**Hand-over after the visit to a toy importer**

They want a battery alphabet spinner for children of 6 to 36 months. The toy stands on the floor. A child swipes a drum of letters and animals, it coasts to a stop, and the toy says the letter that it points at. Something should visibly tumble and rattle as it turns. The child must also be able to choose letters, animals or music alone, and slide a small figure to and fro.

What they ask for:

- All 26 letters, each panel at least 15 mm wide. The right letter every time, also after spinning backwards or while switched off.
- A push of 1 N at the drum's rim must start it.
- The figure slides at least 50 mm.
- It fits a carton space of 190 x 190 mm, 240 mm high, and weighs no more than 1 kg with batteries.
- It runs on AA cells (IEC LR6, up to 14.5 x 50.5 mm). It wakes when spun, and still works after six months in a toy box.
- Drool and a damp cloth must not spoil the letters.
- ASTM F963: 67 N pulls and 111 N presses. Nothing that fits the small-parts cylinder (31.7 mm) may come loose. A gap at moving parts must either refuse a 5 mm rod or admit a 13 mm one. Only a tool opens the battery compartment, and a cell put in backwards must not be charged by the others.

Volume is 200,000 a year. They need it ex works for under 8 dollars, so every extra mould and component will be questioned.

We are a plastics moulder with hand assembly. We can't mould thick solid lumps, and the line has no time to adjust or calibrate single toys.

The designer's answer:

**How big a drum, and which way it turns**

The letters set the drum. I add one star panel to the 26 letters, which makes 27 places of 13.33 degrees. At 15 mm each they need 27 x 15 / π = 129 mm of diameter. I take 148.8 mm at the label's seat, so a panel is π x 148.8 / 27 = 17.3 mm wide.

An upright axle, like a carousel, would fit the carton just as well. But loose balls in a level dish only slide outward and lie there. On a level axle, gravity does the work: vanes lift each ball on one side and drop it on the other. So the axle is level, 139 mm above the floor, with a ball wheel at each end. The drum's lip, 75 mm in radius, puts the top at 214 mm.

One upright would save pieces. It would then take the whole 111 N press with a lever of about 31 mm from the drum's middle to the bearing, a twist of 3.4 N·m. Two uprights share the load, and they also hide the wires and keep the ball wheels in. I use two.

Each upright is an ABS outer shell screwed to an ABS inner plate. One plate shape serves both sides, which saves a mould. Ribs on both faces stiffen the plate. Those on the drum's side reach 10 mm into the drum's hollow, so they add depth without making the toy wider.

**Turning freely, with no finger trap**

The turning parts weigh under 0.5 kg. In plain acetal bushes on a 5.7 mm journal, friction at the rim is about 5 N x 0.25 x 2.85 / 75 = 0.05 N. Ball bearings would buy nothing against a limit of 1 N.

The axle is cold-headed steel. If the drum's hubs gave no help at all, 111 N in the middle of a 62.5 mm span would bend it with 1,730 N·mm. On 6.35 mm that is 69 MPa, which is low for steel.

The drum floats 0.7 mm each way, and the bearing play lets its rim tilt by another 0.5 mm. The rim stands 2 mm from the plates, so that gap stays between 0.8 and 3.2 mm and refuses the 5 mm rod. Below the drum a small gap can't be kept all the way out to the open, so there I go the other way. The deck is dished to a radius of 89.5 mm and leaves 14.5 mm, or 14.3 mm with the bearing play taken up. Moulding can take about 0.2 mm more at the drum's radius, 0.3 mm at the legs' height and 0.2 mm at the dish, which leaves 13.6 mm for the 13 mm rod. A dish 1 mm shallower would be left with 12.6 mm.

**Keeping twelve balls in**

The balls are 13.5 mm and would choke a child. They are solid, which we can't mould, so they are bought polypropylene beads. Six lie in each ABS dish, one in each pocket. A polycarbonate cover passes 1.9 mm above the vanes, too close for a ball to change pockets. Clear polystyrene is cheaper but breaks into sharp pieces.

The star cap clamps the cover's middle with three screws from behind. The cover's rim, 63.9 mm in radius, lies behind the upright's 63.3 mm opening. Each wheel slides on a hexagon of the axle and is held by an M2.5 screw, put in through the cap's star. That screw could fall out the same way, so it has a nylon locking patch.

**Knowing the letter**

A single sensor that counts panels loses its place when the toy is off. Five tracks give 32 codes, enough for 27 places, and nothing needs counting. Five optical pairs would do it, but they cost more and need far more current to watch for a spin. I use a silver-plated phosphor bronze wiper on gold-plated board tracks. The code is a Gray code, in which neighbours differ in one bit wherever an odd ring allows it. Six fingers at about 0.13 N add 6 x 0.13 x 0.25 x 15.75 / 75 = 0.04 N at the rim. The model draws them just touching the board, and the drum's float can lift them off; their preset must still be drawn.

The line can't calibrate, so the drum does it. Two pegs place the wiper, and small keys on the drum's lips place the start of the label. The label is PET film, because drool would lift and stain paper. It lies between the lips, with round corners.

**Buttons, bee and cells in the base**

Three lit buttons choose letters, animals or music. Each travels 1.5 mm on a silicone mat, and then two legs meet the key board. A 111 N press goes through those legs (111 / (2 x 8.8 x 1.1) = 5.7 MPa) and hardly through the mat. Ribs in the lower shell prop the board.

The figure is a bee on a post in a curved slot. An acetal retainer, 23 x 8 mm, lies behind the 3.9 mm slot, and a guard behind it shuts off the circuit. The retainer's ends are 0.8 mm thick, as they are the spring that brakes the bee. Its middle is 1.6 mm thick. A pull of 67 N bends it across the slot with 67 x 3.9 / 4 = 65 N·mm, and the screw holes leave 4.6 mm of its length to bear that. This makes 33 MPa; at 0.8 mm it would be 133 MPa, and acetal yields at about 65.

The shell falls away under the bee's upper edge. A plain round underside would stand about 4 mm off it in the middle of the slot and about 6 mm at one end, where the 5 mm rod goes in. So that edge has a rim that follows the shell, about 1 mm off it in the middle and at most about 4.2 mm at the ends.

Two cells at 1.2 V give 2.4 V, too little for a blue lamp. Three give 3.6 V then and 4.5 V new. Each plus contact lies behind an apron that only a cell's pip can pass, so a reversed cell stays out of the circuit. The door hooks in with two tabs and closes with a captive M3 screw.

**Making 200,000**

The shells, drum, uprights and small covers are injection-moulded ABS, mostly with 2 to 2.4 mm walls. It takes thread-forming screws, and the hollow shapes keep the mass down. The two drum halves are one shape: each has half a tongue, half a rebate, two bosses and two screw wells. Lenses and buttons are polycarbonate, moulded like the cover. The contacts and the wiper come off progressive dies, which ask for bend radii of 0.8 mm on 0.2 mm strip. The mat is compression-moulded onto bought carbon pills. Speaker, switch, screws and cells are bought.

**Putting it together**

The bee, deck and speaker go into the upper shell. The drum halves are pressed onto the axle from both ends and screwed together, and then the wiper and label go on. Each side is built on its plate: bush, boards, loaded ball wheel, then the upright over the wheel. Both sides slide onto the axle, the wheel screws go in, and the legs are screwed to the deck. The button panel follows. The lower shell, with contacts and main board, closes the base. Cells and door come last.

**Check against the brief**

- Panels: met, 17.3 mm. There is room for animals too, but no print is drawn yet. The right letter after any spin: to be tested once the wiper's preset is drawn, above all at panel edges.
- Starting push: met by calculation, about 0.1 N of friction and at most 12 x 0.012 x 47 / 75 = 0.09 N for the balls. Coasting and tumbling: to be tested.
- Bee: met, 61 mm of travel.
- Size: met, 163 x 167 x 214 mm over the bee. Mass: met, an estimated 860 to 890 g with cells. Both must be worked out again with the wider base and thicker parts.
- Cells: room met for the largest size. The cradles take 14.6 mm. A 50.5 mm cell with a 1 mm pip has a 49.5 mm can in a 49.8 mm pocket. Contact is missed as drawn: the plus leaves lie 1.2 mm behind the aprons' faces, where a 1 mm pip doesn't reach them, and 49.8 mm from the minus leaves, too far for the shortest LR6 cells, 49.2 mm. All leaves must be formed further forward, the plus ones still behind those faces.
- Waking and six months' rest: to be tested. I estimate 48 µA asleep, which takes 0.21 Ah.
- Drool and damp cloth: to be tested on the label. The housing isn't sealed, and what gathers in the dished deck can run through the grille onto the speaker, which must stand that, so it can be wiped but not rinsed.
- Gaps: met beside the drum, 3.2 mm at most. Not yet shown under it: the 13.6 mm left rests on estimated tolerances, to be confirmed with the toolmaker and tested on moulded parts. Met at the bee by layout: its upper edge stays within about 4.2 mm of the shell all along the slot.
- Tool-only door and reversed cell: met by layout, the door by its screw, the cell by the aprons, behind which the plus leaves must stay when they are formed further forward.
- Small parts, 67 N and 111 N: to be tested. The bee's retainer has about twice the strength it needs at 67 N, by calculation. The deck and the near upright have little margin there. So the deck's beams and the upright's neck must be thickened before the test, by sums still to be done. A 67 N pull on an upright's top has a 156 mm lever to the deck, 10.5 N·m, and pulls each of the two outer leg screws with about 360 N, which their ABS bosses must be shown to hold.
- Price: not costed. The shared drum half and plate, the contact tracks and the plain bushes serve it. The many screws, the separate slot guard and two upright moulds work against it.

Six feet stand in an even ring, as far out as the flat underside goes. The toy then tips over an edge 55 mm from its middle, at about 8.4 N x 55 / 214 = 2.2 N sideways at the top. Four feet beside the battery door would leave 38 mm and 1.5 N. A swipe can still be harder, so the feet must stand further out, under a wider base; how far has to be worked out and tested with swipes.

Some other weak spots stay open. The drum's rim may rub at some 8 N on an upright's top, an estimate still to be tested; the thicker neck must raise it. The bead round the bee's slot is 3.7 mm thick and may sink, so it must be thinned. The key board can be fitted the wrong way round, which shows only later, so one screw must move off the pattern.

To the importer: the model that follows doesn't yet have the thicker deck beams, the thicker upright neck or the wider base. All three protect the child, so the toy can't be released until they are drawn and tested. The changes to the contacts, wiper, key board and bead must also be drawn and tested first.

design.py (build123d, millimetres) builds the pieces and their assembly, and ends with product, the parts list, where each made piece names the folder of its shop programs. Part 1 of 2:

FILE: design.py
"""Spinning alphabet drum toy: a drum and two ball wheels on one axle, over a base with three lit buttons and a sliding bee."""
from functools import cache
from math import atan2, cos, degrees, radians, sin, tan

from build123d import *


ADD, CUT, KEEP = Mode.ADD, Mode.SUBTRACT, Mode.INTERSECT
UP, DOWN, FRONT, BACK, LEFT, FLIP = Vector(0, 0, 1), Vector(0, 0, -1), Vector(0, -1, 0), Vector(0, 1, 0), Vector(-1, 0, 0), Rot(180, 0, 0)


def polar(radius, angle):
    return radius * cos(radians(angle)), radius * sin(radians(angle))


WALL, SHELL, RIB, BOARD, PLAY, DRAFT, LEAST_DRAFT = 2, 2.4, 1.2, 1.6, 0.2, 1, 0.6
BOSS, PILOT, CLEAR, PILOT_DEPTH = 5.4, 2.15, 2.9, 7  # for 2.6 mm thread-forming screws
WELL, WELL_BORE = 8.6, 5.6  # a tube that sinks a screw's head
PAD_PITCH, LEAD_HOLE = 2, 0.8  # as JST PH plugs have it
GATE_ROOM, GATE_POCKET = 0.8, 6  # depth and width of a pocket for the vestige of the next piece's gate
PRELOAD = 0.4  # the key mat and the speaker's strap are drawn so far into what they press

# Base: a spherical flank that runs into a round shoulder
BASE_R, BASE_Z, FLANK, SHOULDER_R = 81.3, 13.5, 9, 39
SHOULDER = Vector(0, BASE_Z) + polar(BASE_R - SHOULDER_R, FLANK)
UNDERSIDE, SEAM, TONGUE_R, TONGUE_TOP = 3, 15.5, 80, 18
FLOOR = UNDERSIDE + SHELL
FEET, PAD_HIGH, PAD_NECK = [polar(60, a) for a in range(30, 360, 60)], 1, 5.4
TOWER_R, TOWER_ANGLES, TOWER_TOP = 72, (-49, 49, -131, 131, 180), 26  # screw wells
TOWERS = [polar(TOWER_R, a) for a in TOWER_ANGLES]
# Reliefs: flowers and animals as round lobes (x, y, radius, height) at their places (bearing, rise on the shoulder, size)
FLOWER = [(0, 0, 1.05, 0.35), *[(*polar(2.4, a), 1.15, 0.4) for a in range(10, 360, 60)]]
RABBIT = [(-1.5, -2, 4.6, 1.1), (3.4, 0.3, 3.4, 1.3), (1.8, 4.8, 2.4, 1), (-1.4, 5, 1.5, 0.6), (-5.6, 3.4, 1.8, 0.7)]
RELIEFS = [(FLOWER, 51.5, 47, 0.7), (FLOWER, 89, 50, 0.9), (FLOWER, 108, 48.5, 0.7), (FLOWER, 126.5, 8, 0.8),
           (FLOWER, 143, 43, 0.55), (RABBIT, 122, 44, 1), (RABBIT, 141, 21, 0.9), (RABBIT, 158, 53, 1.1)]
STEEP, LOW_RELIEF, RUN_OUT = 30, 0.6, 6  # below this rise they are flatter, and run out along the mould's draw

# Bee: its slot is an arc on the flank, about a slanted axis through the flank's centre
BEE_BEARING, BEE_CONE, SLOT_ARC, SLOT_WIDE = -82.5, 41.5, 35, 3.9
TRACK_R, TRACK_TOP, BEAD_R, BEE_R = 78.3, 38.7, 82, 86.5
BEE_POST, BEE_POST_X, RETAINER_Z, RETAINER_THICK, RETAINER_MIDDLE = 3.6, 2.5, 77.8, 0.8, 1.6
BEE = Pos(0, 0, BASE_Z) * Rot(0, 0, BEE_BEARING + 90) * Rot(90 - FLANK, 0, 0)
SWING = BEE * Rot(-BEE_CONE, 0, 0) * Rot(0, 0, -90)
BEE_SWING = SLOT_ARC - degrees((BEE_POST_X - (SLOT_WIDE - BEE_POST) / 2) / polar(TRACK_R, BEE_CONE)[1])
BEE_OUTLINE = [(-20, 2.5, 2.4), (-14.5, -1, 2), (-12.5, -3.5, 4), (-8.5, -5.5, 2), (-5.5, -10.5, 3), (0.5, -6.5, 3),
               (6.5, -6.5, 4), (8.5, -1, 2), (18, 3, 8), (19, 14, 8), (12, 19, 8), (4.5, 18, 2), (0.5, 23, 4),
               (-5, 21, 4), (-11.5, 23, 4), (-14, 16, 7), (-11, 9.5, 2)]
# Room for the rim under the bee's upper edge, as (r, z) about the slot's axis: it stays some 1 mm off the shoulder as the bee slides
BEE_RIM = [(50, 66.1), (50, 85), (0, 85), (0, 73.7), (36.1, 71.1)]
GUARD_R, GUARD_Z = 71.4, 13.5
GUARD_SCREWS = [polar(63, BEE_BEARING + a) for a in (-20, 14)]

# Front panel, in its own frame: z is the way the buttons come out
KEY_RISE, KEY_SPREAD, BUTTON_D, BUTTON_PROUD, BUTTON_WALL, CROWN_R = 31, 22, 23, 3.4, 1.6, 26
COLLAR_END, FLANGE, MAT_HIGH, MAT_BASE, STOP_R, STOP_WIDE = -16, 2, 5, 1, 14.7, 9
STROKE, OVERTRAVEL, PILL_D, PILL_THICK = 1.5, 0.5, 4, 0.5
MAT_Z, PILL_Z = COLLAR_END - FLANGE - MAT_HIGH, STROKE + PRELOAD - OVERTRAVEL
PANEL_HALF, PANEL_OUTLINE = 52.6, [(52.1, -30), (52.1, 5, 55), (41.2, 24.9, 10.5), (0, 18.1, 110)]
KEY_SCREWS = [(x, y) for x in (-14, 14) for y in (-11, 14)]

# Cell bay for three IEC LR6 (AA) cells of 14.5 x 50.5
CELL_D, CELL_LONG, CELL_PIP, CELL_PITCH, CELL_Z = 14.3, 50.3, 1.2, 15, 13.6
BAY_WIDE, BAY_LONG, BAY_TOP = 46, 58, 26
# Each plus leaf lies behind an apron that only a pip passes, so that a reversed cell is not charged (ASTM F963)
CELL_SHIFT, APRON, PIP_ROOM = 0.25, 1.5, 3.2  # the minus leaf is drawn into its cell, which it holds against the apron
APRON_Y, POCKET_LONG = CELL_LONG / 2 - CELL_PIP - CELL_SHIFT, CELL_LONG - CELL_PIP + 0.7
TILT_ROOM, TILT_TOP = 0.6, CELL_Z + 2  # toward the door each pocket is longer at the minus end, so that the longest cell tilts in and out
DOOR_X, DOOR_WIDE, DOOR_LONG, DOOR_SCREW, DOOR_TOP = 4.5, 73, 64, (34, 0), UNDERSIDE + WALL
DOOR_TABS = [(DOOR_X - DOOR_WIDE / 2, y) for y in (-15, 15)]
CRADLES = [(0, y) for y in (-14, 14)]
DOOR_M, WAIST_D, WAIST_LONG, DOOR_THREAD, DOOR_LIP = 3, 2.2, 6, 4, 1.6  # captive M3 screw, waisted as in DIN 7964
INSERT_Z = DOOR_TOP + WAIST_LONG
STRIP, STRIP_BEND, CONTACT_LONG, CONTACT_WIDE, TAG_LONG, TAG_WIDE, EYE = 0.2, 0.8, 19.5, 13, 6, 4, 1.6
LEAF_WIDE, LEAF_GAP, LEAF_START, LEAF_WINDOW, BARB = 7, 1, 2.2, 17.4, 0.3
LEAF_CREST = Vector(BAY_TOP - CELL_Z, (BAY_LONG - CELL_LONG) / 2 + CELL_SHIFT)
LEAF = [Vector(LEAF_START, STRIP / 2), Vector(3, STRIP / 2), LEAF_CREST, LEAF_CREST + polar(2.8, -35)]
TERMINAL, BRIDGE = ([0], -4), ([-CELL_PITCH / 2, CELL_PITCH / 2], 5)  # y of the leaves, x of the eye

# Main board and power switch
MAIN = Pos(-48, 0, 16 + BOARD) * Rot(0, 0, 90) * FLIP
MAIN_SIZE, MAIN_SCREWS = (64, 34), [(-23, 0), (23, 0)]
SWITCH_HIGH, SWITCH_STEP, SWITCH_PINS, LEVER = 5, 2, [(x, y) for y in (-1.25, 1.25) for x in (-4, -2, 2, 4)], 2
KNOB, KNOB_SLOT = 4.8, 6.2

# Deck and speaker
LEG_R, DECK_TOP, DECK_SEAT = 48.5, 58, 49
TROUGH_R = 89.5  # the 13 mm finger rod of ASTM F963 passes under the drum
BEAM, BEAM_END, CROSS_BEAMS = 1.6, 33, (30, 46)
DECK_SCREWS = [polar(54, a) for a in (60, 120, 240, 300)]
SPEAKER_X, SPEAKER_Z, SPEAKER_D, SPEAKER_HIGH, GRILLE_PITCH = 24, 47, 36, 6, 5
CLAMP_Y, CLAMP_Z, CLAMP_THICK = 21.5, SPEAKER_Z - SPEAKER_HIGH, 1.5
WIRE_WAY, WIRE_D, NOTCH, GRIP_X, GRIP_Z, GRIP_PITCH = 38, 1, 3, -33, 43, 2.5

# Head: a ball about the axle's middle
AXLE_Z, HEAD_R, NECK_R, OPENING_R, RIM_R = 139, 79.5, 14, 63.3, 0.5
NEAR = Pos(0, 0, AXLE_Z) * Rot(90, 0, 0)
FAR = Rot(0, 0, 180) * NEAR
SIDES = (NEAR, FAR)
LEG_END = DECK_SEAT - AXLE_Z
PLATE_Z, STANDOFF_Z, BUSH_END = 29, 32.5, 35
PLATE_TOP = PLATE_Z + WALL
RING_SCREWS = [polar(67.7, 90 + a) for a in range(0, 360, 72)]
LEG_SCREW_X, LEG_BOSS, LEG_BOSS_TOP, LEG_TIP = 9.2, 10, 44, 36
# The plate's spine: ribs (x, upper end) from the leg's bosses, on both faces, in the hollows of drum and wheel
SPINE_PITCH, LEG_RIB_X, CROSS_RIB_Y = 4, 22, RING_SCREWS[1][1]
SPINE = [(LEG_SCREW_X - SPINE_PITCH, -36), (LEG_SCREW_X, 62), (LEG_SCREW_X + SPINE_PITCH, CROSS_RIB_Y), (LEG_RIB_X, -36)]
SPINE_IN, SPINE_OUT, SPINE_R, SPINE_FOOT, SPINE_HEAD = 17, 36.6, 70.2, LEG_END + LEG_BOSS, -18
COMB_Y, WIRE_CLIPS = -67, [[Pos(k * x, y) * Rot(0, 0, -k * 33) for x, y in ((27, 20), (12, -3))] for k in (1, -1)]
LEG_SCREWS = [(k * LEG_SCREW_X, z) for k in (-1, 1) for z in (34.3, 41.4)]
POINTER, LENS_R, LENS_WALL, LENS_BACK = 43.5, HEAD_R + 0.4, 1.4, 76.4
LENS_OUTLINE = [(-11.5, 42, 2), (-7.5, 37, 8), (0, 32.5, 4), (7.5, 37, 8), (11.5, 42, 2)]
LAMP_R, LAMP_SIZE = 58.5, (12, 18)
DRUM_R, DRUM_LIP, DRUM_END, BAND_WIDE, FILM = 74.4, 75, 27, 43, 0.15
PLACES, BAND_SEAT = 27, BAND_WIDE / 2 + 0.3
PLACE = 360 / PLACES
BAND_KEY, KEY_BEHIND = (2, 1.5), 1  # the band starts at a key on the drum, between two panels
BAND_ARC, BAND_TAIL, BAND_CORNER = 356, 8, 1.5  # its tail laps its start
BAND_NOTCH = DRUM_R * tan(radians(360 - KEY_BEHIND - BAND_ARC))
BAND_START = POINTER - 9.5 * PLACE
DRUM_TURN = BAND_START - KEY_BEHIND + 90
DRUM_HALVES = [NEAR * Rot(0, 0, DRUM_TURN) * Rot(0, a, 0) for a in (0, 180)]
WEB_Z, DRUM_SCREW_R, HUB_SEAT = 10, 56, 18
DRUM_BORE, BUSH_BORE, DISH_HEX, KNURL, RUNNING, SLIDING = 6.3, 6, 5, 0.05, 0.3, 0.15
AXLE_STEPS, AXLE_COLLAR, AXLE_THREAD, AXLE_TAPPED = (26, 36, 54), (9.6, 2), 2.5, 5
BUSH_D, BUSH_FLANGE, END_FLOAT = 9, 1.5, 1.4  # each bush floats between the drum's hub and the wheel's

# Letter switch: a wiper on the drum runs on one common track and five tracks of Gray code
TRACK_PITCH, FINGER_WIDE, FINGER_LONG, WIPER_FOOT, PEG = 2.5, 1.5, 16, 6.4, 1.5
TRACKS = [9.5 + k * TRACK_PITCH for k in range(6)]
WIPER_CREST = Vector(0, SPINE_IN - BOARD - WEB_Z)
FINGER = [Vector(-FINGER_LONG - 0.8, STRIP / 2), Vector(-FINGER_LONG, STRIP / 2), WIPER_CREST, WIPER_CREST + polar(2.5, -35)]
WIPER_SCREW = (FINGER[0].X - WIPER_FOOT / 2, (TRACKS[0] + TRACKS[-1]) / 2)
WIPER_PEGS = [(WIPER_SCREW[0], WIPER_SCREW[1] + y) for y in (-5, 5)]
SENSOR = Pos(0, 0, SPINE_IN) * FLIP
SENSOR_Y, SENSOR_SIZE, SENSOR_BORE, SENSOR_SCREWS = 1.5, (53, 56), 13, [(k * 22.5, k * 22.5) for k in (-1, 1)]

# Ball wheel
WHEEL_Z, DISH_R, DISH_RIM, HUB_R, HUB_TOP, POCKET_R = 38.7, 76.3, 60.3, 19, 72.5, 54
COVER_R, COVER_WALL, CAP_R, CAP_TOP, CAP_SEAT = 79.2, 1.8, 19.8, 80.3, 74
VANES, VANE_R, VANE = 6, 75.5, [(12, 13), (27, 23.5, 30), (59, 16.5), (52, 32.5), (22, 30, 32), (6.5, 16)]
WHEEL_R, DISH_HOLES = OPENING_R + 0.6, [(5.3, polar(36.5, 11.5), 40), (3.8, polar(26.5, 18), 46)]
CAP_SCREWS, DOG_R, DOG = [polar(10, a) for a in (90, 210, 330)], 17.2, 3
LUGS, LUG_WIDE, LUG_PROUD = 3, 8, 0.6
LUG_FLAT = CAP_R + 0.1  # one lug has a flat for the cap's gate, whose vestige stands free in the collar's notch
BALL_D, DIMPLE_D, DIMPLE_DEEP = 13.5, 1.4, 1.5
BALLS = [Pos(*polar(r, a), z) for r, a, z in [(26.6, 84, 62.6), (30, 145, 61), (39.5, 198, 56),
                                              (46.7, 250.5, 52), (46.7, 294.5, 52.4), (46.7, 354.5, 52.4)]]

# Wire pads of each board: first pad and nets
KEY_NETS = ["VCC", "GND", "KEY1", "KEY2", "KEY3", "LED1", "LED2", "LED3"]
SENSOR_NETS, LAMP_NETS = ["GND", "BIT4", "BIT3", "BIT2", "BIT1", "BIT0"], ["LAMP", "GND"]
KEY_PADS, SENSOR_PADS, LAMP_PADS = (-7, 17), (-5, 27), (-1, -6.5)
CELL_PADS = ((-29, 7), ["CELLS", "GND"])
# All leads from above plug into JST PH headers on the main board's back; no plug fits a wrong header
PLUG_Y, PLUG_HIGH = 13, 5.5  # the plugs come crimped on the leads, and are left undrawn inside the headers
PLUGS = {"near": ((-27, PLUG_Y), LAMP_NETS), "sensor": ((-19.5, PLUG_Y), SENSOR_NETS), "keys": ((-4, PLUG_Y), KEY_NETS),
         "speaker": ((15.5, PLUG_Y), ["SPK1", "SPK2", ""]), "far": ((25, PLUG_Y), LAMP_NETS)}
LEADS = [(plug, k) for plug, (_, nets) in PLUGS.items() for k, net in enumerate(nets) if net]


def on_shoulder(bearing, rise):
    """A place on the base's skin: x level, y up the slope, z outward."""
    return Rot(0, 0, bearing + 90) * Pos(0, -SHOULDER.X, SHOULDER.Y) * Rot(90 - rise, 0, 0) * Pos(0, 0, SHOULDER_R)


def pointer(side):
    """The lens's frame in the near (1) or far (-1) upright."""
    return Rot(0, 0, 180 + side * (POINTER - 90)) * Rot(90, 0, 0)


def pad_row(first, nets):
    return [(first[0] + i * PAD_PITCH, first[1]) for i in range(len(nets))]


PANEL = on_shoulder(0, KEY_RISE)
IN_PANEL = PANEL.inverse()
SIDE_KEY = Plane(IN_PANEL * on_shoulder(KEY_SPREAD, KEY_RISE))
KEY_LEAN, KEY_TWIST = SIDE_KEY.z_dir.get_angle(Vector(0, 0, 1)), degrees(atan2(SIDE_KEY.z_dir.X, SIDE_KEY.z_dir.Y))
KEYS = [Pos(k * SIDE_KEY.origin.X, abs(k) * SIDE_KEY.origin.Y) * Rot(0, 0, abs(k) * 90 - k * KEY_TWIST) for k in (-1, 0, 1)]
KEY_BOARD = PANEL * Pos(0, 0, MAT_Z - BOARD)
LAMPS = [Rot(0, 0, side * (POINTER - 90)) * Pos(0, LAMP_R) for side in (1, -1)]
# Contacts hang from the bay's roof: x down, z toward the cells
TERMINALS, BRIDGES = ([Rot(0, 0, a) * Plane((x, -BAY_LONG / 2, BAY_TOP), (0, 0, -1), (0, 1, 0)).location for a in (0, 180)]
                      for x in (-CELL_PITCH, CELL_PITCH / 2))


def outline(*corners, more=0):
    """A face with the corners (x, y) or (x, y, radius). An anticlockwise outline can be grown by more."""
    spots = [Vector(corner[:2]) for corner in corners]
    sides = [(b - a).normalized() for a, b in zip(spots[-1:] + spots, spots + spots[:1])]
    spots = [spot + (a + b).cross(UP) * more / (1 + a.dot(b)) for spot, a, b in zip(spots, sides, sides[1:])]
    with BuildSketch() as sketch:
        Polygon(*spots, align=None)
        for corner, spot, a, b in zip(corners, spots, sides, sides[1:]):
            if len(corner) == 3:
                fillet(sketch.vertices().sort_by_distance(spot)[0], corner[2] + (more if a.cross(b).Z > 0 else -more))
    return sketch.face()


def turned(*corners, arc=360, more=0, mode=ADD):
    """Revolves an outline of (r, z) about Z."""
    add(Solid.revolve(Plane.XZ * outline(*corners, more=more), arc, Axis.Z), mode=mode)


def drafted(corners, root, tip, mode=ADD, draft=DRAFT, more=0):
    """Extrudes an outline from z = tip to z = root, widening."""
    solid = Solid.extrude(Pos(0, 0, tip) * outline(*corners, more=more), (0, 0, root - tip))
    flanks = solid.faces().filter_by(Plane.XY, reverse=True)
    add(solid.draft(flanks, Plane((0, 0, tip), z_dir=(0, 0, tip - root)), draft) if draft else solid, mode=mode)


def post(d, root, tip, mode=ADD, draft=DRAFT):
    """A round boss or core pin from z = root to z = tip, d across at its tip."""
    turned((0, root), (d / 2 + abs(tip - root) * tan(radians(draft)), root), (d / 2, tip), (0, tip), mode=mode)


def hole(d, mouth, end):
    post(d, mouth, end, CUT, 0)


def pilot(mouth, end, mode=CUT):
    post(PILOT, end, mouth, mode, -LEAST_DRAFT)


def block(x, y, root, tip, mode=ADD, draft=DRAFT):
    """A rib or pocket from z = root to z = tip, x by y at its tip."""
    drafted([(-x / 2, -y / 2), (x / 2, -y / 2), (x / 2, y / 2), (-x / 2, y / 2)], root, tip, mode, draft)


def orb(radius, mode):
    """A sphere with its poles to the sides."""
    Sphere(radius, rotation=(0, 90, 0), mode=mode)


def star(tip_r, root_r, corner):
    return [(*polar(root_r if k % 2 else tip_r, 90 + 36 * k), corner) for k in range(10)]


def honeycomb(pitch, radius):
    spots = [(pitch * (i + j / 2), pitch * j * sin(radians(60))) for i in range(-8, 9) for j in range(-8, 9)]
    return [spot for spot in spots if Vector(spot).length < radius]


def on_ball(radius, r):
    return r, (radius ** 2 - r ** 2) ** 0.5


def pebbles(spots, radius, wall):
    """Small lenses that spread the light, in a spherical wall about the origin."""
    with Locations(*[(*spot, on_ball(radius - wall / 2, Vector(spot).length)[1]) for spot in spots]):
        Sphere(wall / 2 + 0.25)  # they stand out of both faces


@cache
def dome(inset):
    """The base's dome, so far under its skin."""
    with BuildPart() as part:
        with BuildSketch(Plane.XZ):
            with BuildLine():
                flank = CenterArc((0, BASE_Z), BASE_R - inset, 0, FLANK)
                shoulder = CenterArc(SHOULDER, SHOULDER_R - inset, FLANK, 85 - FLANK)
                Polyline(shoulder @ 1, (0, (shoulder @ 1).Y), (0, BASE_Z), flank @ 0)
            make_face()
        revolve()
    return part.part.rotate(Axis.Z, 170)


def panel_plug(more):
    """The panel's outline, drawn through the dome along the buttons."""
    with BuildPart() as part:
        drafted(PANEL_OUTLINE + [(-x, *rest) for x, *rest in PANEL_OUTLINE[-2::-1]], -36, 5, more=more)
    return part.part


def along_slot(*corners, lean=0):
    """A section (distance from the slot's middle line, height over the track) led along the bee's slot and round its ends."""
    half = Plane.XZ * outline(*corners)
    whole = Plane.XZ * outline(*corners[1:-1], *[(-c[0], *c[1:]) for c in corners[-2:0:-1]])
    start, end = (Rot(0, 0, a) * Rot(0, BEE_CONE, 0) * Pos(0, 0, TRACK_R) * Rot(0, lean, 0) for a in (-SLOT_ARC, SLOT_ARC))
    with BuildPart() as part:
        revolve(start * whole, Axis.Z, 2 * SLOT_ARC)
        with Locations(start * Rot(0, 0, 180), end):
            add(Solid.revolve(half, 180, Axis.Z))
    return SWING * part.part


def lobe(place, radius, high, steep):
    """One round lobe of a relief: the cap of a ball that lies under the skin."""
    high *= LOW_RELIEF if steep else 1
    ball = (radius ** 2 + high ** 2) / (2 * high)
    centre = place * Pos(0, 0, high - ball)
    if not steep:
        return centre * Rot(0, 90, 0) * Solid.make_sphere(ball)
    with BuildPart() as part:
        with BuildSketch(Plane.XZ):
            with BuildLine():
                crown = CenterArc((0, 0), ball, DRAFT, 90 - DRAFT)
                foot = crown @ 0 - (crown % 0) * RUN_OUT
                Polyline(crown @ 1, (0, foot.Y), foot, crown @ 0)
            make_face()
        revolve()
    return Pos(centre.position) * part.part

def make_upper_shell():
    with BuildPart() as room:
        add(dome(SHELL))
        split(bisect_by=Plane.XY.offset(TRACK_TOP))
        with BuildPart():  # the bee's retainer runs on this sphere
            with Locations((0, 0, BASE_Z)):
                Sphere(TRACK_R)
            split(bisect_by=Plane.XY.offset(TRACK_TOP), keep=Keep.BOTTOM)
        post(2 * TONGUE_R + PLAY, SEAM - 1, TONGUE_TOP + PLAY)
        for k, angle in enumerate(TOWER_ANGLES):  # the front two leave room for the panel's ears
            end = TOWER_TOP + WALL * (k < 2)
            with Locations(Rot(0, 0, angle) * Pos(TOWER_R, 0)):
                post(BOSS, DECK_SEAT, end, CUT)
                with Locations((4, 0)):
                    block(8, RIB, DECK_SEAT, end + 1, CUT)
                pilot(end, TRACK_TOP + 1.5, ADD)
        with Locations(*DECK_SCREWS):
            post(BOSS, DECK_TOP, DECK_SEAT, CUT)
    with BuildPart() as part:
        add(dome(0))
        post(2 * LEG_R + 0.8, 0, DECK_TOP + 2, CUT)
        fillet(part.edges().sort_by(Axis.Z)[-1], 0.8)
        add(along_slot((0, 0.9), (7.4, 0.9), (4, BEAD_R - TRACK_R, 3), (0, BEAD_R - TRACK_R)))
        lobes = []
        for side in (-1, 1):
            for figure, bearing, rise, size in RELIEFS:
                for x, y, radius, high in [[size * v for v in lobe] for lobe in figure]:
                    lobes.append(lobe(on_shoulder(side * bearing, rise) * Pos(-side * x, y), radius, high, rise < STEEP))
            # a star, whose lower flanks lean into the mould's draw
            rims = [Pos(0, y, z) * outline(*star(3, 1.5, 0.5), more=more).outer_wire() for y, z, more in ((-0.55, -0.2, 0.3), (0, 0.45, 0))]
            lobes.append(on_shoulder(side * 70.5, 44) * Solid.make_loft(rims, ruled=True))
        add(lobes)
        split(bisect_by=Plane.XY.offset(SEAM))
        add(room, mode=CUT)
        with Locations(*DECK_SCREWS):
            pilot(DECK_SEAT, DECK_SEAT + PILOT_DEPTH - 0.4)
        add(along_slot((0, -0.4), (SLOT_WIDE / 2, -0.4), (SLOT_WIDE / 2 + 0.45, 4.6), (0, 4.6), lean=5), mode=CUT)
        add(PANEL * panel_plug(PLAY), mode=CUT)
    return part.part


def make_lower_shell():
    with BuildPart() as notch:
        with BuildSketch(Plane.YZ):
            with Locations((0, BASE_Z + 5)):
                RectangleRounded(2 * PANEL_HALF, 10, 2.2)
        extrude(amount=BASE_R + 1)
        hole(2 * TONGUE_R + 0.1, 0, TOWER_TOP)
    with BuildPart() as room:
        turned((0, FLOOR), (70.5, FLOOR, 28 - SHELL), (BASE_R - SHELL - 0.1, 13.8), (BASE_R - SHELL, TONGUE_TOP),
               (BASE_R, TONGUE_TOP), (BASE_R, TOWER_TOP), (0, TOWER_TOP))
        with Locations(*TOWERS):
            post(WELL, 0, TOWER_TOP, CUT)
    with BuildPart() as part:
        turned((0, UNDERSIDE), (71.5, UNDERSIDE, 28), (BASE_R - 0.1, 12.8, 3), (BASE_R, SEAM), (TONGUE_R, SEAM),
               (TONGUE_R - 0.2, TOWER_TOP), (0, TOWER_TOP))
        with Locations(*FEET):
            turned((0, PAD_HIGH), (3.4, PAD_HIGH), (3.4, 0.5), (5.5, 0.5, 5), (12.5, FLOOR + 1.3), (0, FLOOR + 1.3))
        add([notch, room], mode=CUT)
        with Locations(*TOWERS):
            post(WELL_BORE, 0, TOWER_TOP - WALL, CUT)
            hole(CLEAR, 0, TOWER_TOP)
        with Locations(*FEET):
            post(9.6, FLOOR + 1.5, PAD_HIGH + WALL, CUT, 45)
            hole(PAD_NECK, 0, FLOOR)
        # cell bay and door seat
        with Locations((DOOR_X, 0)):
            block(DOOR_WIDE + 2 * WALL, DOOR_LONG + 2 * WALL, FLOOR, DOOR_TOP + WALL)
            block(DOOR_WIDE, DOOR_LONG, UNDERSIDE, DOOR_TOP, CUT, 3)
        block(BAY_WIDE + 2 * WALL, BAY_LONG + 3, DOOR_TOP, BAY_TOP + WALL)
        with Locations((0, -APRON_Y - WALL - 3)), GridLocations(BAY_WIDE + 6.6, 0, 2, 1):  # cored corners behind the outer cells' aprons
            block(6, 6, BAY_TOP + WALL, DOOR_TOP + WALL, CUT, LEAST_DRAFT)
        with BuildPart(mode=CUT):
            # each pocket stops its cell's can before a leaf is overbent
            for length, top in ((POCKET_LONG, BAY_TOP), (POCKET_LONG + TILT_ROOM, TILT_TOP)):
                with Locations(*[(k * CELL_PITCH, (length / 2 - APRON_Y) * (1 if k else -1)) for k in (-1, 0, 1)]):
                    block(BAY_WIDE - 2 * CELL_PITCH, length, DOOR_TOP, top, draft=LEAST_DRAFT)
            with Locations(*CRADLES):
                block(BAY_WIDE + 2, RIB, BAY_TOP, CELL_Z + 3, CUT)
            with Locations((0, 0, CELL_Z)), GridLocations(CELL_PITCH, 0, 3, 1):
                Cylinder(CELL_D / 2 + 0.15, 40, rotation=(90, 0, 0))
        for places, (leaves, _) in ((TERMINALS, TERMINAL), (BRIDGES, BRIDGE)):
            wide, recess = CONTACT_WIDE + 2 * leaves[-1], BAY_LONG / 2 - APRON_Y
            with PolarLocations(0, 2), Locations((places[0].position.X, -BAY_LONG / 2)):
                for across, deep, top in ((wide, STRIP, BAY_TOP), (wide, 1, BAY_TOP - 3),
                                          (wide - 3, recess - APRON, BAY_TOP), (wide - 3, recess, CELL_Z + PIP_ROOM)):
                    with Locations((0, deep / 2)):
                        block(across, deep, DOOR_TOP, top, CUT, LEAST_DRAFT)
        with Locations(*[(place * Pos(0, 0, 0.5)).position for place in TERMINALS]):
            block(TAG_WIDE + 1, 1, 0, WALL, CUT, 0)
        with Locations(*DOOR_TABS):
            with Locations((-1.5, 0)):
                block(3, 11, DOOR_TOP + WALL, FLOOR, CUT, 0)
            with Locations((2.6, 0)):
                block(5.2, 11, DOOR_TOP + WALL, DOOR_TOP, CUT, 0)
        with Locations(DOOR_SCREW):
            post(13, DOOR_TOP, DOOR_TOP + 2 * WALL)
            post(10, DOOR_TOP, INSERT_Z + 1.5)
            post(8, DOOR_TOP, INSERT_Z + 7)
            post(9.4, DOOR_TOP, DOOR_TOP + WALL, CUT, 8)
            post(6.8, DOOR_TOP, INSERT_Z, CUT)
            hole(4, DOOR_TOP, INSERT_Z + 5.5)
        # bosses and the power knob's slot
        for spots, top in (([(MAIN * Pos(spot)).position for spot in MAIN_SCREWS], MAIN.position.Z - BOARD), (map(Vector, GUARD_SCREWS), GUARD_Z)):
            with Locations(*[(spot.X, spot.Y) for spot in spots]):
                post(BOSS, UNDERSIDE, top)
                pilot(top, FLOOR - 0.6)
        with BuildPart():  # props behind the key board
            with Locations((54, 0)), GridLocations(0, 40, 1, 2):
                block(18, RIB, FLOOR - 1, 34, draft=LEAST_DRAFT)
            split(bisect_by=Plane(KEY_BOARD), keep=Keep.BOTTOM)
        with Locations((MAIN.position.X, 0)):
            block(KNOB_SLOT, KNOB_SLOT + 2 * SWITCH_STEP, FLOOR, UNDERSIDE, CUT, 0)
    return part.part


def make_foot_pad():
    """Put in from inside: its sole snaps out through the foot, and its wide root cannot follow."""
    sole, neck, root = PAD_NECK / 2 + 0.5, PAD_NECK / 2, PAD_HIGH + WALL
    with BuildPart() as part:
        turned((0, 0), (sole, 0, 0.5), (sole, PAD_HIGH), (neck, PAD_HIGH), (neck, root), (4.8, root), (6.3, root + 1.5), (6.3, FLOOR), (0, FLOOR))
    return part.part


def make_battery_door():
    with BuildPart() as part:
        with Locations((DOOR_X, 0, UNDERSIDE + WALL / 2)):
            Box(DOOR_WIDE - 2 * PLAY, DOOR_LONG - 2 * PLAY, WALL)
        fillet(part.edges().filter_by(Axis.Z), 1)
        with Locations(*DOOR_TABS):
            tab = outline((PLAY, DOOR_TOP), (2, DOOR_TOP), (2, FLOOR + WALL, 1), (-2.2, FLOOR + WALL), (-2.2, FLOOR + PLAY), (PLAY, FLOOR + PLAY))
            add(Solid.extrude(Plane.XZ.offset(5) * tab, (0, 10, 0)))
        with Locations(*CRADLES):  # ribs that keep the cells in their cradles
            block(BAY_WIDE - 6, RIB, DOOR_TOP, CELL_Z - CELL_D / 2 - PLAY)
        with Locations(DOOR_SCREW):  # the screw is wound through a tapped lip, and its thread stays caught in the tube behind it
            post(8.8, DOOR_TOP, DOOR_TOP + DOOR_LIP, draft=8)
            post(6, DOOR_TOP, INSERT_Z)
            post(6.2, UNDERSIDE, DOOR_TOP, CUT)
            post(3.4, INSERT_Z, DOOR_TOP + DOOR_LIP, CUT)
            hole(DOOR_M, 0, INSERT_Z)
    return part.part


def contact_plate(leaves, eye):
    """A contact's flat outline, with barbs for its slot; a terminal has its eye in a solder tag."""
    half = CONTACT_WIDE / 2 + leaves[-1]
    side = [(-TAG_LONG, TAG_WIDE / 2, 1.5), (0, TAG_WIDE / 2, 0.3)] * (eye < 0)
    side += [(0, half - 0.6, 0.3), (2, half + BARB), (2.5, half + BARB), (2.7, half - 0.5), (4.5, half), (CONTACT_LONG, half, 1)]
    return [(x, -y, *r) for x, y, *r in side] + side[::-1]


def leaf_spine(corners):
    with BuildLine(Plane.XZ) as spine:
        FilletPolyline(*[(p.X, p.Y) for p in corners], radius=STRIP_BEND + STRIP / 2)
    return spine.wire()


def leaf(corners, wide):
    add(Solid.sweep(Pos(corners[0].X, 0, STRIP / 2) * Face.make_rect(wide, STRIP, Plane.YZ), leaf_spine(corners)))


def contact(leaves, eye):
    with BuildPart() as part:
        with BuildSketch():
            add(outline(*contact_plate(leaves, eye)))
            with Locations((eye, 0)):
                Circle(EYE / 2, mode=CUT)
            with Locations(*[((LEAF_START + LEAF_WINDOW) / 2, y) for y in leaves]):
                Rectangle(LEAF_WINDOW - LEAF_START, LEAF_WIDE + 2 * LEAF_GAP, mode=CUT)
        extrude(amount=STRIP, dir=(0, 0, 1))
        with Locations(*[(0, y) for y in leaves]):
            leaf(LEAF, LEAF_WIDE)
    return part.part


def make_terminal_contact():
    return contact(*TERMINAL)


def make_bridge_contact():
    return contact(*BRIDGE)


def make_power_knob():
    top = MAIN.position.Z - BOARD - SWITCH_HIGH - PLAY
    with BuildPart() as part:
        block(9, 16.5, FLOOR + PLAY, FLOOR + PLAY + RIB, draft=0)
        block(KNOB, KNOB, FLOOR + PLAY, UNDERSIDE - 1.8)
        block(KNOB, KNOB, FLOOR + PLAY + RIB, top)
        fillet(part.edges().group_by(Axis.Z)[0], 0.8)
        block(LEVER + 0.1, LEVER + 0.1, top, top - 3.2, CUT, 0)
        block(LEVER - 0.4, LEVER - 0.4, top - 3.2, UNDERSIDE - 0.5, CUT)
    return part.part


def make_slot_guard():
    """Keeps what is poked through the bee's slot away from the circuit."""
    with BuildPart() as part:
        turned((59, GUARD_Z), (GUARD_R + 0.4, GUARD_Z), (GUARD_R, 36), (GUARD_R - 1.5, 36), (GUARD_R - 1.8, GUARD_Z + WALL, 1), (59, GUARD_Z + WALL))
        drafted([(0, 0), polar(100, BEE_BEARING - 35), polar(100, BEE_BEARING + 27.5)], GUARD_Z - 1, 37, KEEP)
        with Locations(*GUARD_SCREWS):
            hole(CLEAR, GUARD_Z, GUARD_Z + WALL)
    return part.part


def make_bee():
    with BuildPart() as part:
        drafted(BEE_OUTLINE, TRACK_R - 5, BEE_R + 1)
        orb(BEE_R, KEEP)
        fillet(part.faces().filter_by(GeomType.SPHERE).edges(), 1.2)
        with BuildPart(mode=CUT):  # the underside runs on the bead, and its rim reaches down to the shoulder
            orb(BEAD_R + 0.06, ADD)
            with Locations(Rot(-BEE_CONE, 0, 0)):
                turned(*BEE_RIM, mode=CUT)
        with BuildPart(mode=CUT):
            drafted(BEE_OUTLINE, TRACK_R - 5, BEE_R, more=-1.8)
            orb(BEE_R - WALL, KEEP)
            with GridLocations(2 * BEE_POST_X, 0, 2, 1):
                block(RIB, 60, BEE_R, TRACK_R, CUT)
            block(60, RIB, BEE_R, TRACK_R, CUT)
        x, y = BEE_POST_X + BEE_POST / 2, BEE_POST / 2  # a long post that runs in the slot
        drafted([(*corner, y - 0.05) for corner in ((-x, -y), (x, -y), (x, y), (-x, y))], BEE_R - 1, RETAINER_Z, draft=LEAST_DRAFT)
        with GridLocations(2 * BEE_POST_X, 0, 2, 1):
            hole(1.35, RETAINER_Z, BEE_R - WALL)
    return part.part


def make_bee_retainer():
    """A leaf, drawn flat, whose corners press on the hollow of the shell, so that the bee stays where it is left."""
    with BuildPart() as part:
        with BuildSketch():
            RectangleRounded(23, 8, 1.5)
        extrude(amount=-RETAINER_THICK)
        block(2 * BEE_POST_X + BEE_POST, 7.6, 0, -RETAINER_MIDDLE)  # a stiff middle that bears a pull on the bee
        with GridLocations(2 * BEE_POST_X, 0, 2, 1):
            hole(2, 0, -RETAINER_MIDDLE)
    return part.part


def make_front_panel():
    with BuildPart() as lip:  # lies behind the shell's opening
        add(panel_plug(2.5))
        add([panel_plug(-1.8), IN_PANEL * dome(SHELL + 1.4)], mode=CUT)
        split(bisect_by=Plane((0, 19), z_dir=BACK))
    with BuildPart() as ears:  # clamped by the base's front screws
        block(2 * BASE_R, 11.6, 0, -35)
        add(panel_plug(0), mode=KEEP)
        add(panel_plug(-2.2), mode=CUT)
        split(bisect_by=Plane(IN_PANEL * Pos(0, 0, TOWER_TOP)))
        with Locations(*[IN_PANEL * Pos(spot) for spot in TOWERS[:2]]):
            block(6.6, 7.4, TOWER_TOP + WALL, TOWER_TOP, draft=2)
            hole(CLEAR, TOWER_TOP, TOWER_TOP + WALL)
            with Locations((-2, 0)):
                block(4, CLEAR, TOWER_TOP, TOWER_TOP + WALL, CUT, 0)
    with BuildPart() as room:
        add(IN_PANEL * dome(SHELL - PLAY))
        add([lip, ears], mode=CUT)
        with Locations(IN_PANEL):
            post(2 * TONGUE_R + PLAY, BASE_Z - 1, TONGUE_TOP + PLAY)
        with Locations(*KEYS):
            post(BUTTON_D + 3.4, 2, COLLAR_END, CUT)
        with Locations(*KEY_SCREWS):
            post(BOSS - PLAY, 2, MAT_Z, CUT, LEAST_DRAFT)
            pilot(MAT_Z, MAT_Z + 16.5, ADD)
    with BuildPart() as part:
        with Locations(*KEYS):  # a low rim round each button
            post(BUTTON_D + 2.8, COLLAR_END, 2)
        add(IN_PANEL * dome(-0.5), mode=KEEP)
        add(IN_PANEL * dome(0))
        add(room, mode=CUT)
        with BuildPart(mode=KEEP):
            with BuildSketch(Plane(IN_PANEL * Plane.YZ.location)):
                with Locations((0, BASE_Z + PLAY + 25)):
                    RectangleRounded(2 * PANEL_HALF - 2 * PLAY, 50, 2.4)
            extrude(amount=BASE_R + 1)
            add(panel_plug(0), mode=KEEP)
            add(IN_PANEL * dome(SHELL + 0.05))
        with Locations(*KEYS):
            post(BUTTON_D + 2 * PLAY, COLLAR_END, 5, CUT, LEAST_DRAFT)
            with Locations((-BUTTON_D / 2 - 0.5, 0)):  # keyway
                block(3, 2 + 2 * PLAY, COLLAR_END, COLLAR_END + 3.5, CUT)
    return part.part


def button(skin, lean):
    """A cap whose crown leans with the panel's skin, which it crosses at z = skin."""
    crown = Pos(0, 0, skin) * Rot(0, lean, 0) * Pos(0, 0, BUTTON_PROUD - CROWN_R)
    with BuildPart() as part:
        post(BUTTON_D, COLLAR_END, 5, draft=LEAST_DRAFT)
        with Locations(crown):
            orb(CROWN_R, KEEP)
        fillet(part.faces().filter_by(GeomType.SPHERE).edges(), 1.2)
        # flange, two legs that stop on the board, and a key
        post(BUTTON_D + 3, COLLAR_END - FLANGE, COLLAR_END)
        block(STOP_WIDE, 2 * STOP_R + RIB, COLLAR_END - FLANGE, COLLAR_END)
        with GridLocations(0, 2 * STOP_R, 1, 2):
            block(STOP_WIDE - 0.2, RIB - 0.1, COLLAR_END - FLANGE, MAT_Z + STROKE)
        with Locations((-BUTTON_D / 2 - 0.3, 0)):
            block(1.8, 1.9, COLLAR_END, COLLAR_END + 3)
        with BuildPart(mode=CUT):
            post(BUTTON_D - 2 * BUTTON_WALL, COLLAR_END - FLANGE, 5, draft=LEAST_DRAFT)
            with Locations(crown):
                orb(CROWN_R - BUTTON_WALL, KEEP)
        post(2, skin + BUTTON_PROUD - 1, COLLAR_END - FLANGE, draft=LEAST_DRAFT)  # a stem that presses the pill home
        with Locations(crown):
            pebbles(honeycomb(1.8, 8.5), CROWN_R, BUTTON_WALL)
    return part.part


def make_middle_button():
    return button(0, 0)


def make_side_button():
    return button(SIDE_KEY.origin.Z, KEY_LEAN)


def make_key_mat():
    """Three pads, each on four webs that press its button outward, and each with a plunger for a carbon pill."""
    top, under = MAT_HIGH + PRELOAD, MAT_HIGH + PRELOAD - RIB
    with BuildPart() as part:
        with BuildSketch():
            with Locations(*[(x, 1.5) for x, _ in KEY_SCREWS[::2]]):
                SlotOverall(33.6, 8.6, rotation=90)
            with Locations(*KEYS):
                Circle(13.8)
                Circle(12, mode=CUT)
            with Locations(*KEY_SCREWS):
                Circle(BOSS / 2, mode=CUT)
        extrude(amount=MAT_BASE)
        with Locations(*KEYS):
            post(22.4, under, top)
            post(PILL_D + 1, under, PILL_Z + PILL_THICK, draft=4)
            with PolarLocations(0, 4, 32.5):
                turned((12, MAT_BASE), (12.6, MAT_BASE), (11.2, under), (10.6, under), arc=25)
    return part.part


def board(size, screws, centre=(0, 0), leads=()):
    with BuildPart() as part:
        with BuildSketch():
            with Locations(centre):
                RectangleRounded(*size, 2)
            for spot in [*screws, *leads]:
                with Locations(spot):
                    Circle((CLEAR if spot in screws else LEAD_HOLE) / 2, mode=CUT)
        extrude(amount=BOARD)
    return part.part


def make_key_board():
    return board((86, 34), KEY_SCREWS, (0, 1.5))


def make_main_board():
    return board(MAIN_SIZE, MAIN_SCREWS, leads=SWITCH_PINS)


def make_sensor_board():
    with BuildPart() as part:
        add(board(SENSOR_SIZE, SENSOR_SCREWS, (0, SENSOR_Y)))
        hole(SENSOR_BORE, 0, BOARD)
    return part.part


def make_lamp_board():
    return board(LAMP_SIZE, [(0, 0)])

def make_grille_deck():
    under, ceiling, wide = DECK_SEAT - WALL, DECK_TOP - WALL, 2 * PLATE_Z - 0.7
    with BuildPart() as beams:  # they carry the legs' bending from side to side
        with GridLocations(LEG_SCREW_X, 0, 4, 1):
            block(BEAM, 2 * CROSS_BEAMS[1], ceiling, BEAM_END, draft=LEAST_DRAFT)
        with GridLocations(0, 2 * LEG_R, 1, 2):
            block(2 * LEG_R, 2 * (LEG_R - PLATE_Z + 1), under, DECK_TOP, CUT, 0)
        with Locations(*[(0, k * y) for k in (-1, 1) for y in CROSS_BEAMS]):
            block(48, BEAM, under, BEAM_END, draft=LEAST_DRAFT)
    with BuildPart() as part:
        post(2 * LEG_R - 0.3, DECK_SEAT, DECK_TOP)
        block(2 * LEG_R + 2, wide, DECK_SEAT, DECK_TOP, KEEP)
        fillet(part.edges().group_by(Axis.Z)[-1].filter_by(GeomType.CIRCLE), 0.8)
        with BuildSketch(Plane.XY.offset(under)):  # seat for the legs
            Circle(LEG_R + 3)
            with Locations(*DECK_SCREWS):
                Circle(4.2)
            with PolarLocations(0, 2), Locations(*LEG_SCREWS):
                Circle(CLEAR / 2, mode=CUT)
            with GridLocations(0, 2 * WIRE_WAY, 1, 2):
                RectangleRounded(6.6, 11, 1, mode=CUT)
        extrude(amount=WALL)
        with BuildPart(mode=CUT):  # pockets under the inner plates' gates, from the wall to the wires' slots
            block(GATE_POCKET, 2 * WIRE_WAY, DECK_SEAT, DECK_SEAT - GATE_ROOM)
            block(2 * LEG_R, wide, under, DECK_TOP, CUT)
        with Locations(*DECK_SCREWS):  # collars, so that all screws in the deck are of one length
            post(BOSS + 0.6, under, under - WALL)
            hole(CLEAR, under - WALL, DECK_SEAT)
        with BuildPart(mode=CUT):
            post(2 * (LEG_R - WALL) - 0.3, under, ceiling)
            block(2 * LEG_R, wide - 2 * WALL, under, ceiling, KEEP)
        add(beams)
        with Locations((GRIP_X, 0)):  # a comb that grips all leads above their plugs
            block(BEAM, 2 * (PLATE_Z - WALL), ceiling, GRIP_Z, draft=LEAST_DRAFT)
            with GridLocations(0, GRIP_PITCH, 1, len(LEADS)):
                block(2 * BEAM, WIRE_D, GRIP_Z, GRIP_Z + NOTCH, CUT, 0)
        with Locations((SPEAKER_X, 0)):  # the speaker's seat and its strap's bosses
            post(SPEAKER_D + 2.8, ceiling, SPEAKER_Z - WALL)
            post(SPEAKER_D + 2 * PLAY, BEAM_END, SPEAKER_Z, CUT)
            post(SPEAKER_D - 2.4, SPEAKER_Z, ceiling, CUT)
            with PolarLocations(-CLAMP_Y, 2, 90):
                post(BOSS, ceiling, CLAMP_Z)
                pilot(CLAMP_Z, CLAMP_Z + PILOT_DEPTH + 2)
        with BuildPart():  # the trough's floor
            with Locations(NEAR):
                Cylinder(TROUGH_R + WALL, 2 * (PLATE_Z - 1))
            split(bisect_by=Plane.XY.offset(ceiling), keep=Keep.BOTTOM)
        with Locations(NEAR):
            Cylinder(TROUGH_R, 2 * LEG_R, mode=CUT)
        with Locations(Pos(SPEAKER_X, 0) * Rot(0, 0, 90)), Locations(*honeycomb(GRILLE_PITCH, 16)):
            hole(2.6, DECK_TOP, SPEAKER_Z)
    return part.part


def make_speaker_clamp():
    """A strap whose pip presses the speaker onto its seat."""
    with BuildPart() as part:
        with BuildSketch():
            SlotCenterToCenter(2 * CLAMP_Y, 10, rotation=90)
            with GridLocations(0, 2 * CLAMP_Y, 1, 2):
                Circle(CLEAR / 2, mode=CUT)
        extrude(amount=-CLAMP_THICK)
        post(3, 0, PRELOAD)
    return part.part


def bulb(inset, end=LEG_END):
    """The head's ball on its round neck, so far under its skin."""
    with BuildPart() as part:
        with BuildSketch() as sketch:
            Circle(HEAD_R - inset, align=None)
            Rectangle(2 * (LEG_R - inset), -end, align=(Align.CENTER, Align.MAX))
            split(bisect_by=Plane.YZ, keep=Keep.BOTTOM)
            fillet(sketch.vertices().sort_by(Axis.Y)[2], NECK_R + inset)
        revolve(axis=Axis.Y)
    return part.part


def lens_plug(side, more):
    with BuildPart() as part:
        drafted(LENS_OUTLINE, 60, 74, more=more)
    return pointer(side) * part.part


def upright(side):
    with BuildPart() as room:
        add(bulb(WALL, LEG_END - 1))
        for spot in RING_SCREWS:
            with Locations(Rot(0, 0, degrees(atan2(spot[1], spot[0])))):
                drafted([(65, -2.7, 2.4), (74, -2.7), (74, 2.7), (65, 2.7, 2.4)], 46, PLATE_TOP, CUT, LEAST_DRAFT)
        with Locations((0, LEG_END + WALL / 2)), GridLocations(2 * LEG_SCREW_X, 0, 2, 1):  # forked feet, clamped under the plate's bosses
            block(10.5, WALL - 0.3, LEG_R, PLATE_TOP + PLAY, CUT, LEAST_DRAFT)
            block(CLEAR, 2 * WALL, PLATE_TOP, LEG_BOSS_TOP - 1, draft=LEAST_DRAFT)
        with Locations((0, LEG_END + 13.4)), GridLocations(35, 0, 2, 1):  # ribs across the neck
            block(RIB, 26, LEG_R, BUSH_END + 0.5, CUT, LEAST_DRAFT)
    with BuildPart() as part:
        add(bulb(0))
        split(bisect_by=Plane.XY.offset(PLATE_Z))
        fillet(part.faces().sort_by(Axis.Z)[0].edges().sort_by(Axis.Y)[1:], RIM_R)
        add(room, mode=CUT)
        for k in (-1, 1):  # lead-ins
            split(bisect_by=Plane((k * LEG_TIP, LEG_END), z_dir=(-k, 1, 0)))
        turned((0, 43), (OPENING_R, 43), (OPENING_R, 46.5), (OPENING_R + 0.7, 47.3), (OPENING_R + 2, HEAD_R), (0, HEAD_R), mode=CUT)
        add(lens_plug(side, 0.1), mode=CUT)
        with Locations(*RING_SCREWS):
            pilot(PLATE_TOP, PLATE_TOP + PILOT_DEPTH - 0.4)
    return part.part


def make_near_upright():
    return upright(1)


def make_far_upright():
    return upright(-1)


def make_pointer_lens():
    own = pointer(1).inverse()
    with BuildPart() as part:
        add(own * lens_plug(1, 0))
        orb(LENS_R, KEEP)
        fillet(part.faces().filter_by(GeomType.SPHERE).edges(), 0.5)
        with BuildPart():  # flange
            add(own * lens_plug(1, 1))
            orb(HEAD_R - WALL - 0.03, KEEP)
        orb(LENS_BACK, CUT)
        with BuildPart(mode=CUT):
            add(own * lens_plug(1, -1.3))
            orb(LENS_R - LENS_WALL, KEEP)
        pebbles([(x, y + 38.2) for x, y in honeycomb(1.7, 8) if y < 2 and abs(x) < 1.3 * y + 4.6], LENS_R, LENS_WALL)
    return part.part


def bush_key(more):
    """The bush's outside, with a flat against turning."""
    with BuildSketch() as sketch:
        Circle(BUSH_D / 2 + more)
        split(bisect_by=Plane.XZ.offset(-BUSH_D / 2 + 0.6))
    return sketch.face()


def make_inner_plate():
    with BuildPart() as outer_ribs:  # they fill the leg and pass under the ball wheel
        for x, y in SPINE:
            top = min(y, SPINE_HEAD)
            with Locations((0, (SPINE_FOOT + top) / 2)), GridLocations(2 * x, 0, 2, 1):
                block(BEAM, top - SPINE_FOOT, PLATE_TOP, LEG_BOSS_TOP, draft=LEAST_DRAFT)
        with Locations((0, SPINE_FOOT + WALL / 2)), GridLocations(2 * LEG_SCREW_X, 0, 2, 1):
            block(2 * SPINE_PITCH, WALL, PLATE_TOP, LEG_BOSS_TOP, draft=LEAST_DRAFT)
        post(2 * WHEEL_R + 3, LEG_R, SPINE_OUT, CUT)
        add(bulb(WALL + PLAY), mode=KEEP)
    with BuildPart() as inner_ribs:  # they go on inside the drum's rim, past the hub to the top
        for x, y in SPINE:
            with Locations((0, (SPINE_FOOT + y) / 2)), GridLocations(2 * x, 0, 2, 1):
                block(BEAM, y - SPINE_FOOT, PLATE_Z, SPINE_IN, draft=LEAST_DRAFT)
        with Locations((0, CROSS_RIB_Y)):
            block(120, RIB, PLATE_Z, SPINE_IN, draft=LEAST_DRAFT)
        post(2 * SPINE_R, PLATE_Z, SPINE_IN, KEEP, LEAST_DRAFT)
    with BuildPart() as part:
        for y, size, top in ((8.4, (SHELL, 4.2), 38), (4, (WALL, 8), 36)):  # props behind the lens, and their gussets
            with Locations(*LAMPS), Locations((0, y)), GridLocations(LAMP_SIZE[0] + SHELL + 0.8, 0, 2, 1):
                block(*size, PLATE_Z + 1, top)
        Sphere(LENS_BACK - 0.03, mode=KEEP)
        with BuildPart():
            add(bulb(WALL + 0.15))
            split(bisect_by=Plane.XY.offset(PLATE_Z))
            split(bisect_by=Plane.XY.offset(PLATE_TOP), keep=Keep.BOTTOM)
        add([outer_ribs, inner_ribs])
        # screw holes, hub, bosses, and clips, comb and window for the wires
        with Locations(*RING_SCREWS):
            hole(CLEAR, PLATE_Z, PLATE_TOP)
        post(BUSH_D + 2 * WALL, PLATE_TOP, BUSH_END - 0.5)
        for places, wide, count in ((sum(WIRE_CLIPS, []), 5, 1), ([(0, COMB_Y)], 2 * (LEG_SCREW_X - SPINE_PITCH), 3)):
            with Locations(*places):
                block(wide, RIB, PLATE_TOP, BUSH_END)
                with GridLocations(PAD_PITCH, 0, count, 1):
                    block(WIRE_D, 2 * RIB, BUSH_END, BUSH_END - NOTCH, CUT, 0)
        with Locations((0, LEG_END + WALL + LEG_BOSS / 2)), GridLocations(2 * LEG_SCREW_X, 0, 2, 1):
            block(BOSS - 0.2, LEG_BOSS, PLATE_TOP, LEG_BOSS_TOP, draft=LEAST_DRAFT)
        with Locations(*[Pos(x, LEG_END + WALL, z) * Rot(-90, 0, 0) for x, z in LEG_SCREWS]):
            pilot(-0.5, LEG_BOSS - 1)
        with Locations(*LAMPS):
            post(BOSS, PLATE_TOP, STANDOFF_Z)
            post(BOSS, PLATE_Z, STANDOFF_Z - PILOT_DEPTH)
            pilot(STANDOFF_Z, STANDOFF_Z - PILOT_DEPTH)
        with Locations(*[(x, -y) for x, y in SENSOR_SCREWS]):
            post(BOSS, PLATE_Z, SPINE_IN, draft=LEAST_DRAFT)
            pilot(SPINE_IN, SPINE_IN + PILOT_DEPTH)
            post(PILOT, PLATE_TOP, SPINE_IN + PILOT_DEPTH + RIB, CUT)
        with BuildSketch(Plane.XY.offset(PLATE_Z)):
            add(bush_key(0))
            with Locations((0, -SENSOR_PADS[1])):
                RectangleRounded(15, 6, 1)
        extrude(amount=BUSH_END - PLATE_Z, mode=CUT)
    return part.part


def make_bush():
    with BuildPart() as part:
        extrude(bush_key(-0.05), BUSH_END - PLATE_Z, dir=(0, 0, 1))
        post(BUSH_D + 2 * WALL, 0, -BUSH_FLANGE)
        hole(BUSH_BORE, -BUSH_FLANGE, BUSH_END)
    return part.part


def hexagon(flats):
    return [polar(flats / 2 / cos(radians(30)), a) for a in range(0, 360, 60)]


def axle_profile(tip_d):
    """A collar that places the drum, a knurled seat for each half, two journals, and ends for the ball wheels."""
    (middle, journal, end), (r, z) = AXLE_STEPS, (size / 2 for size in AXLE_COLLAR)
    # the knurls are drawn plain, at the size before rolling; their crests stand 0.3 larger and cut into the hubs
    a, b, c = (DRUM_BORE + KNURL) / 2, (BUSH_BORE - RUNNING) / 2, tip_d / 2
    half = [(r, z), (a, z), (a, middle - 0.7), (b, middle), (b, journal - 0.5), (c, journal), (c, end - 1), (2.1, end), (0, end)]
    return [(r, -z) for r, z in half[::-1]] + half


def make_axle():
    _, journal, end = AXLE_STEPS
    with BuildPart() as part:
        turned(*axle_profile(BUSH_BORE - RUNNING))
        with Locations(Pos(), FLIP):  # hexagons that turn the wheels, tapped for their screws
            with BuildPart(mode=Mode.PRIVATE) as flats:
                post(BUSH_BORE, journal, end, draft=0)
                drafted(hexagon(DISH_HEX - SLIDING), journal, end, CUT, 0)
            add(flats, mode=CUT)
            hole(AXLE_THREAD, end, end - AXLE_TAPPED)
            hole(AXLE_THREAD - 0.45, end, end - AXLE_TAPPED - 1)
    return part.part
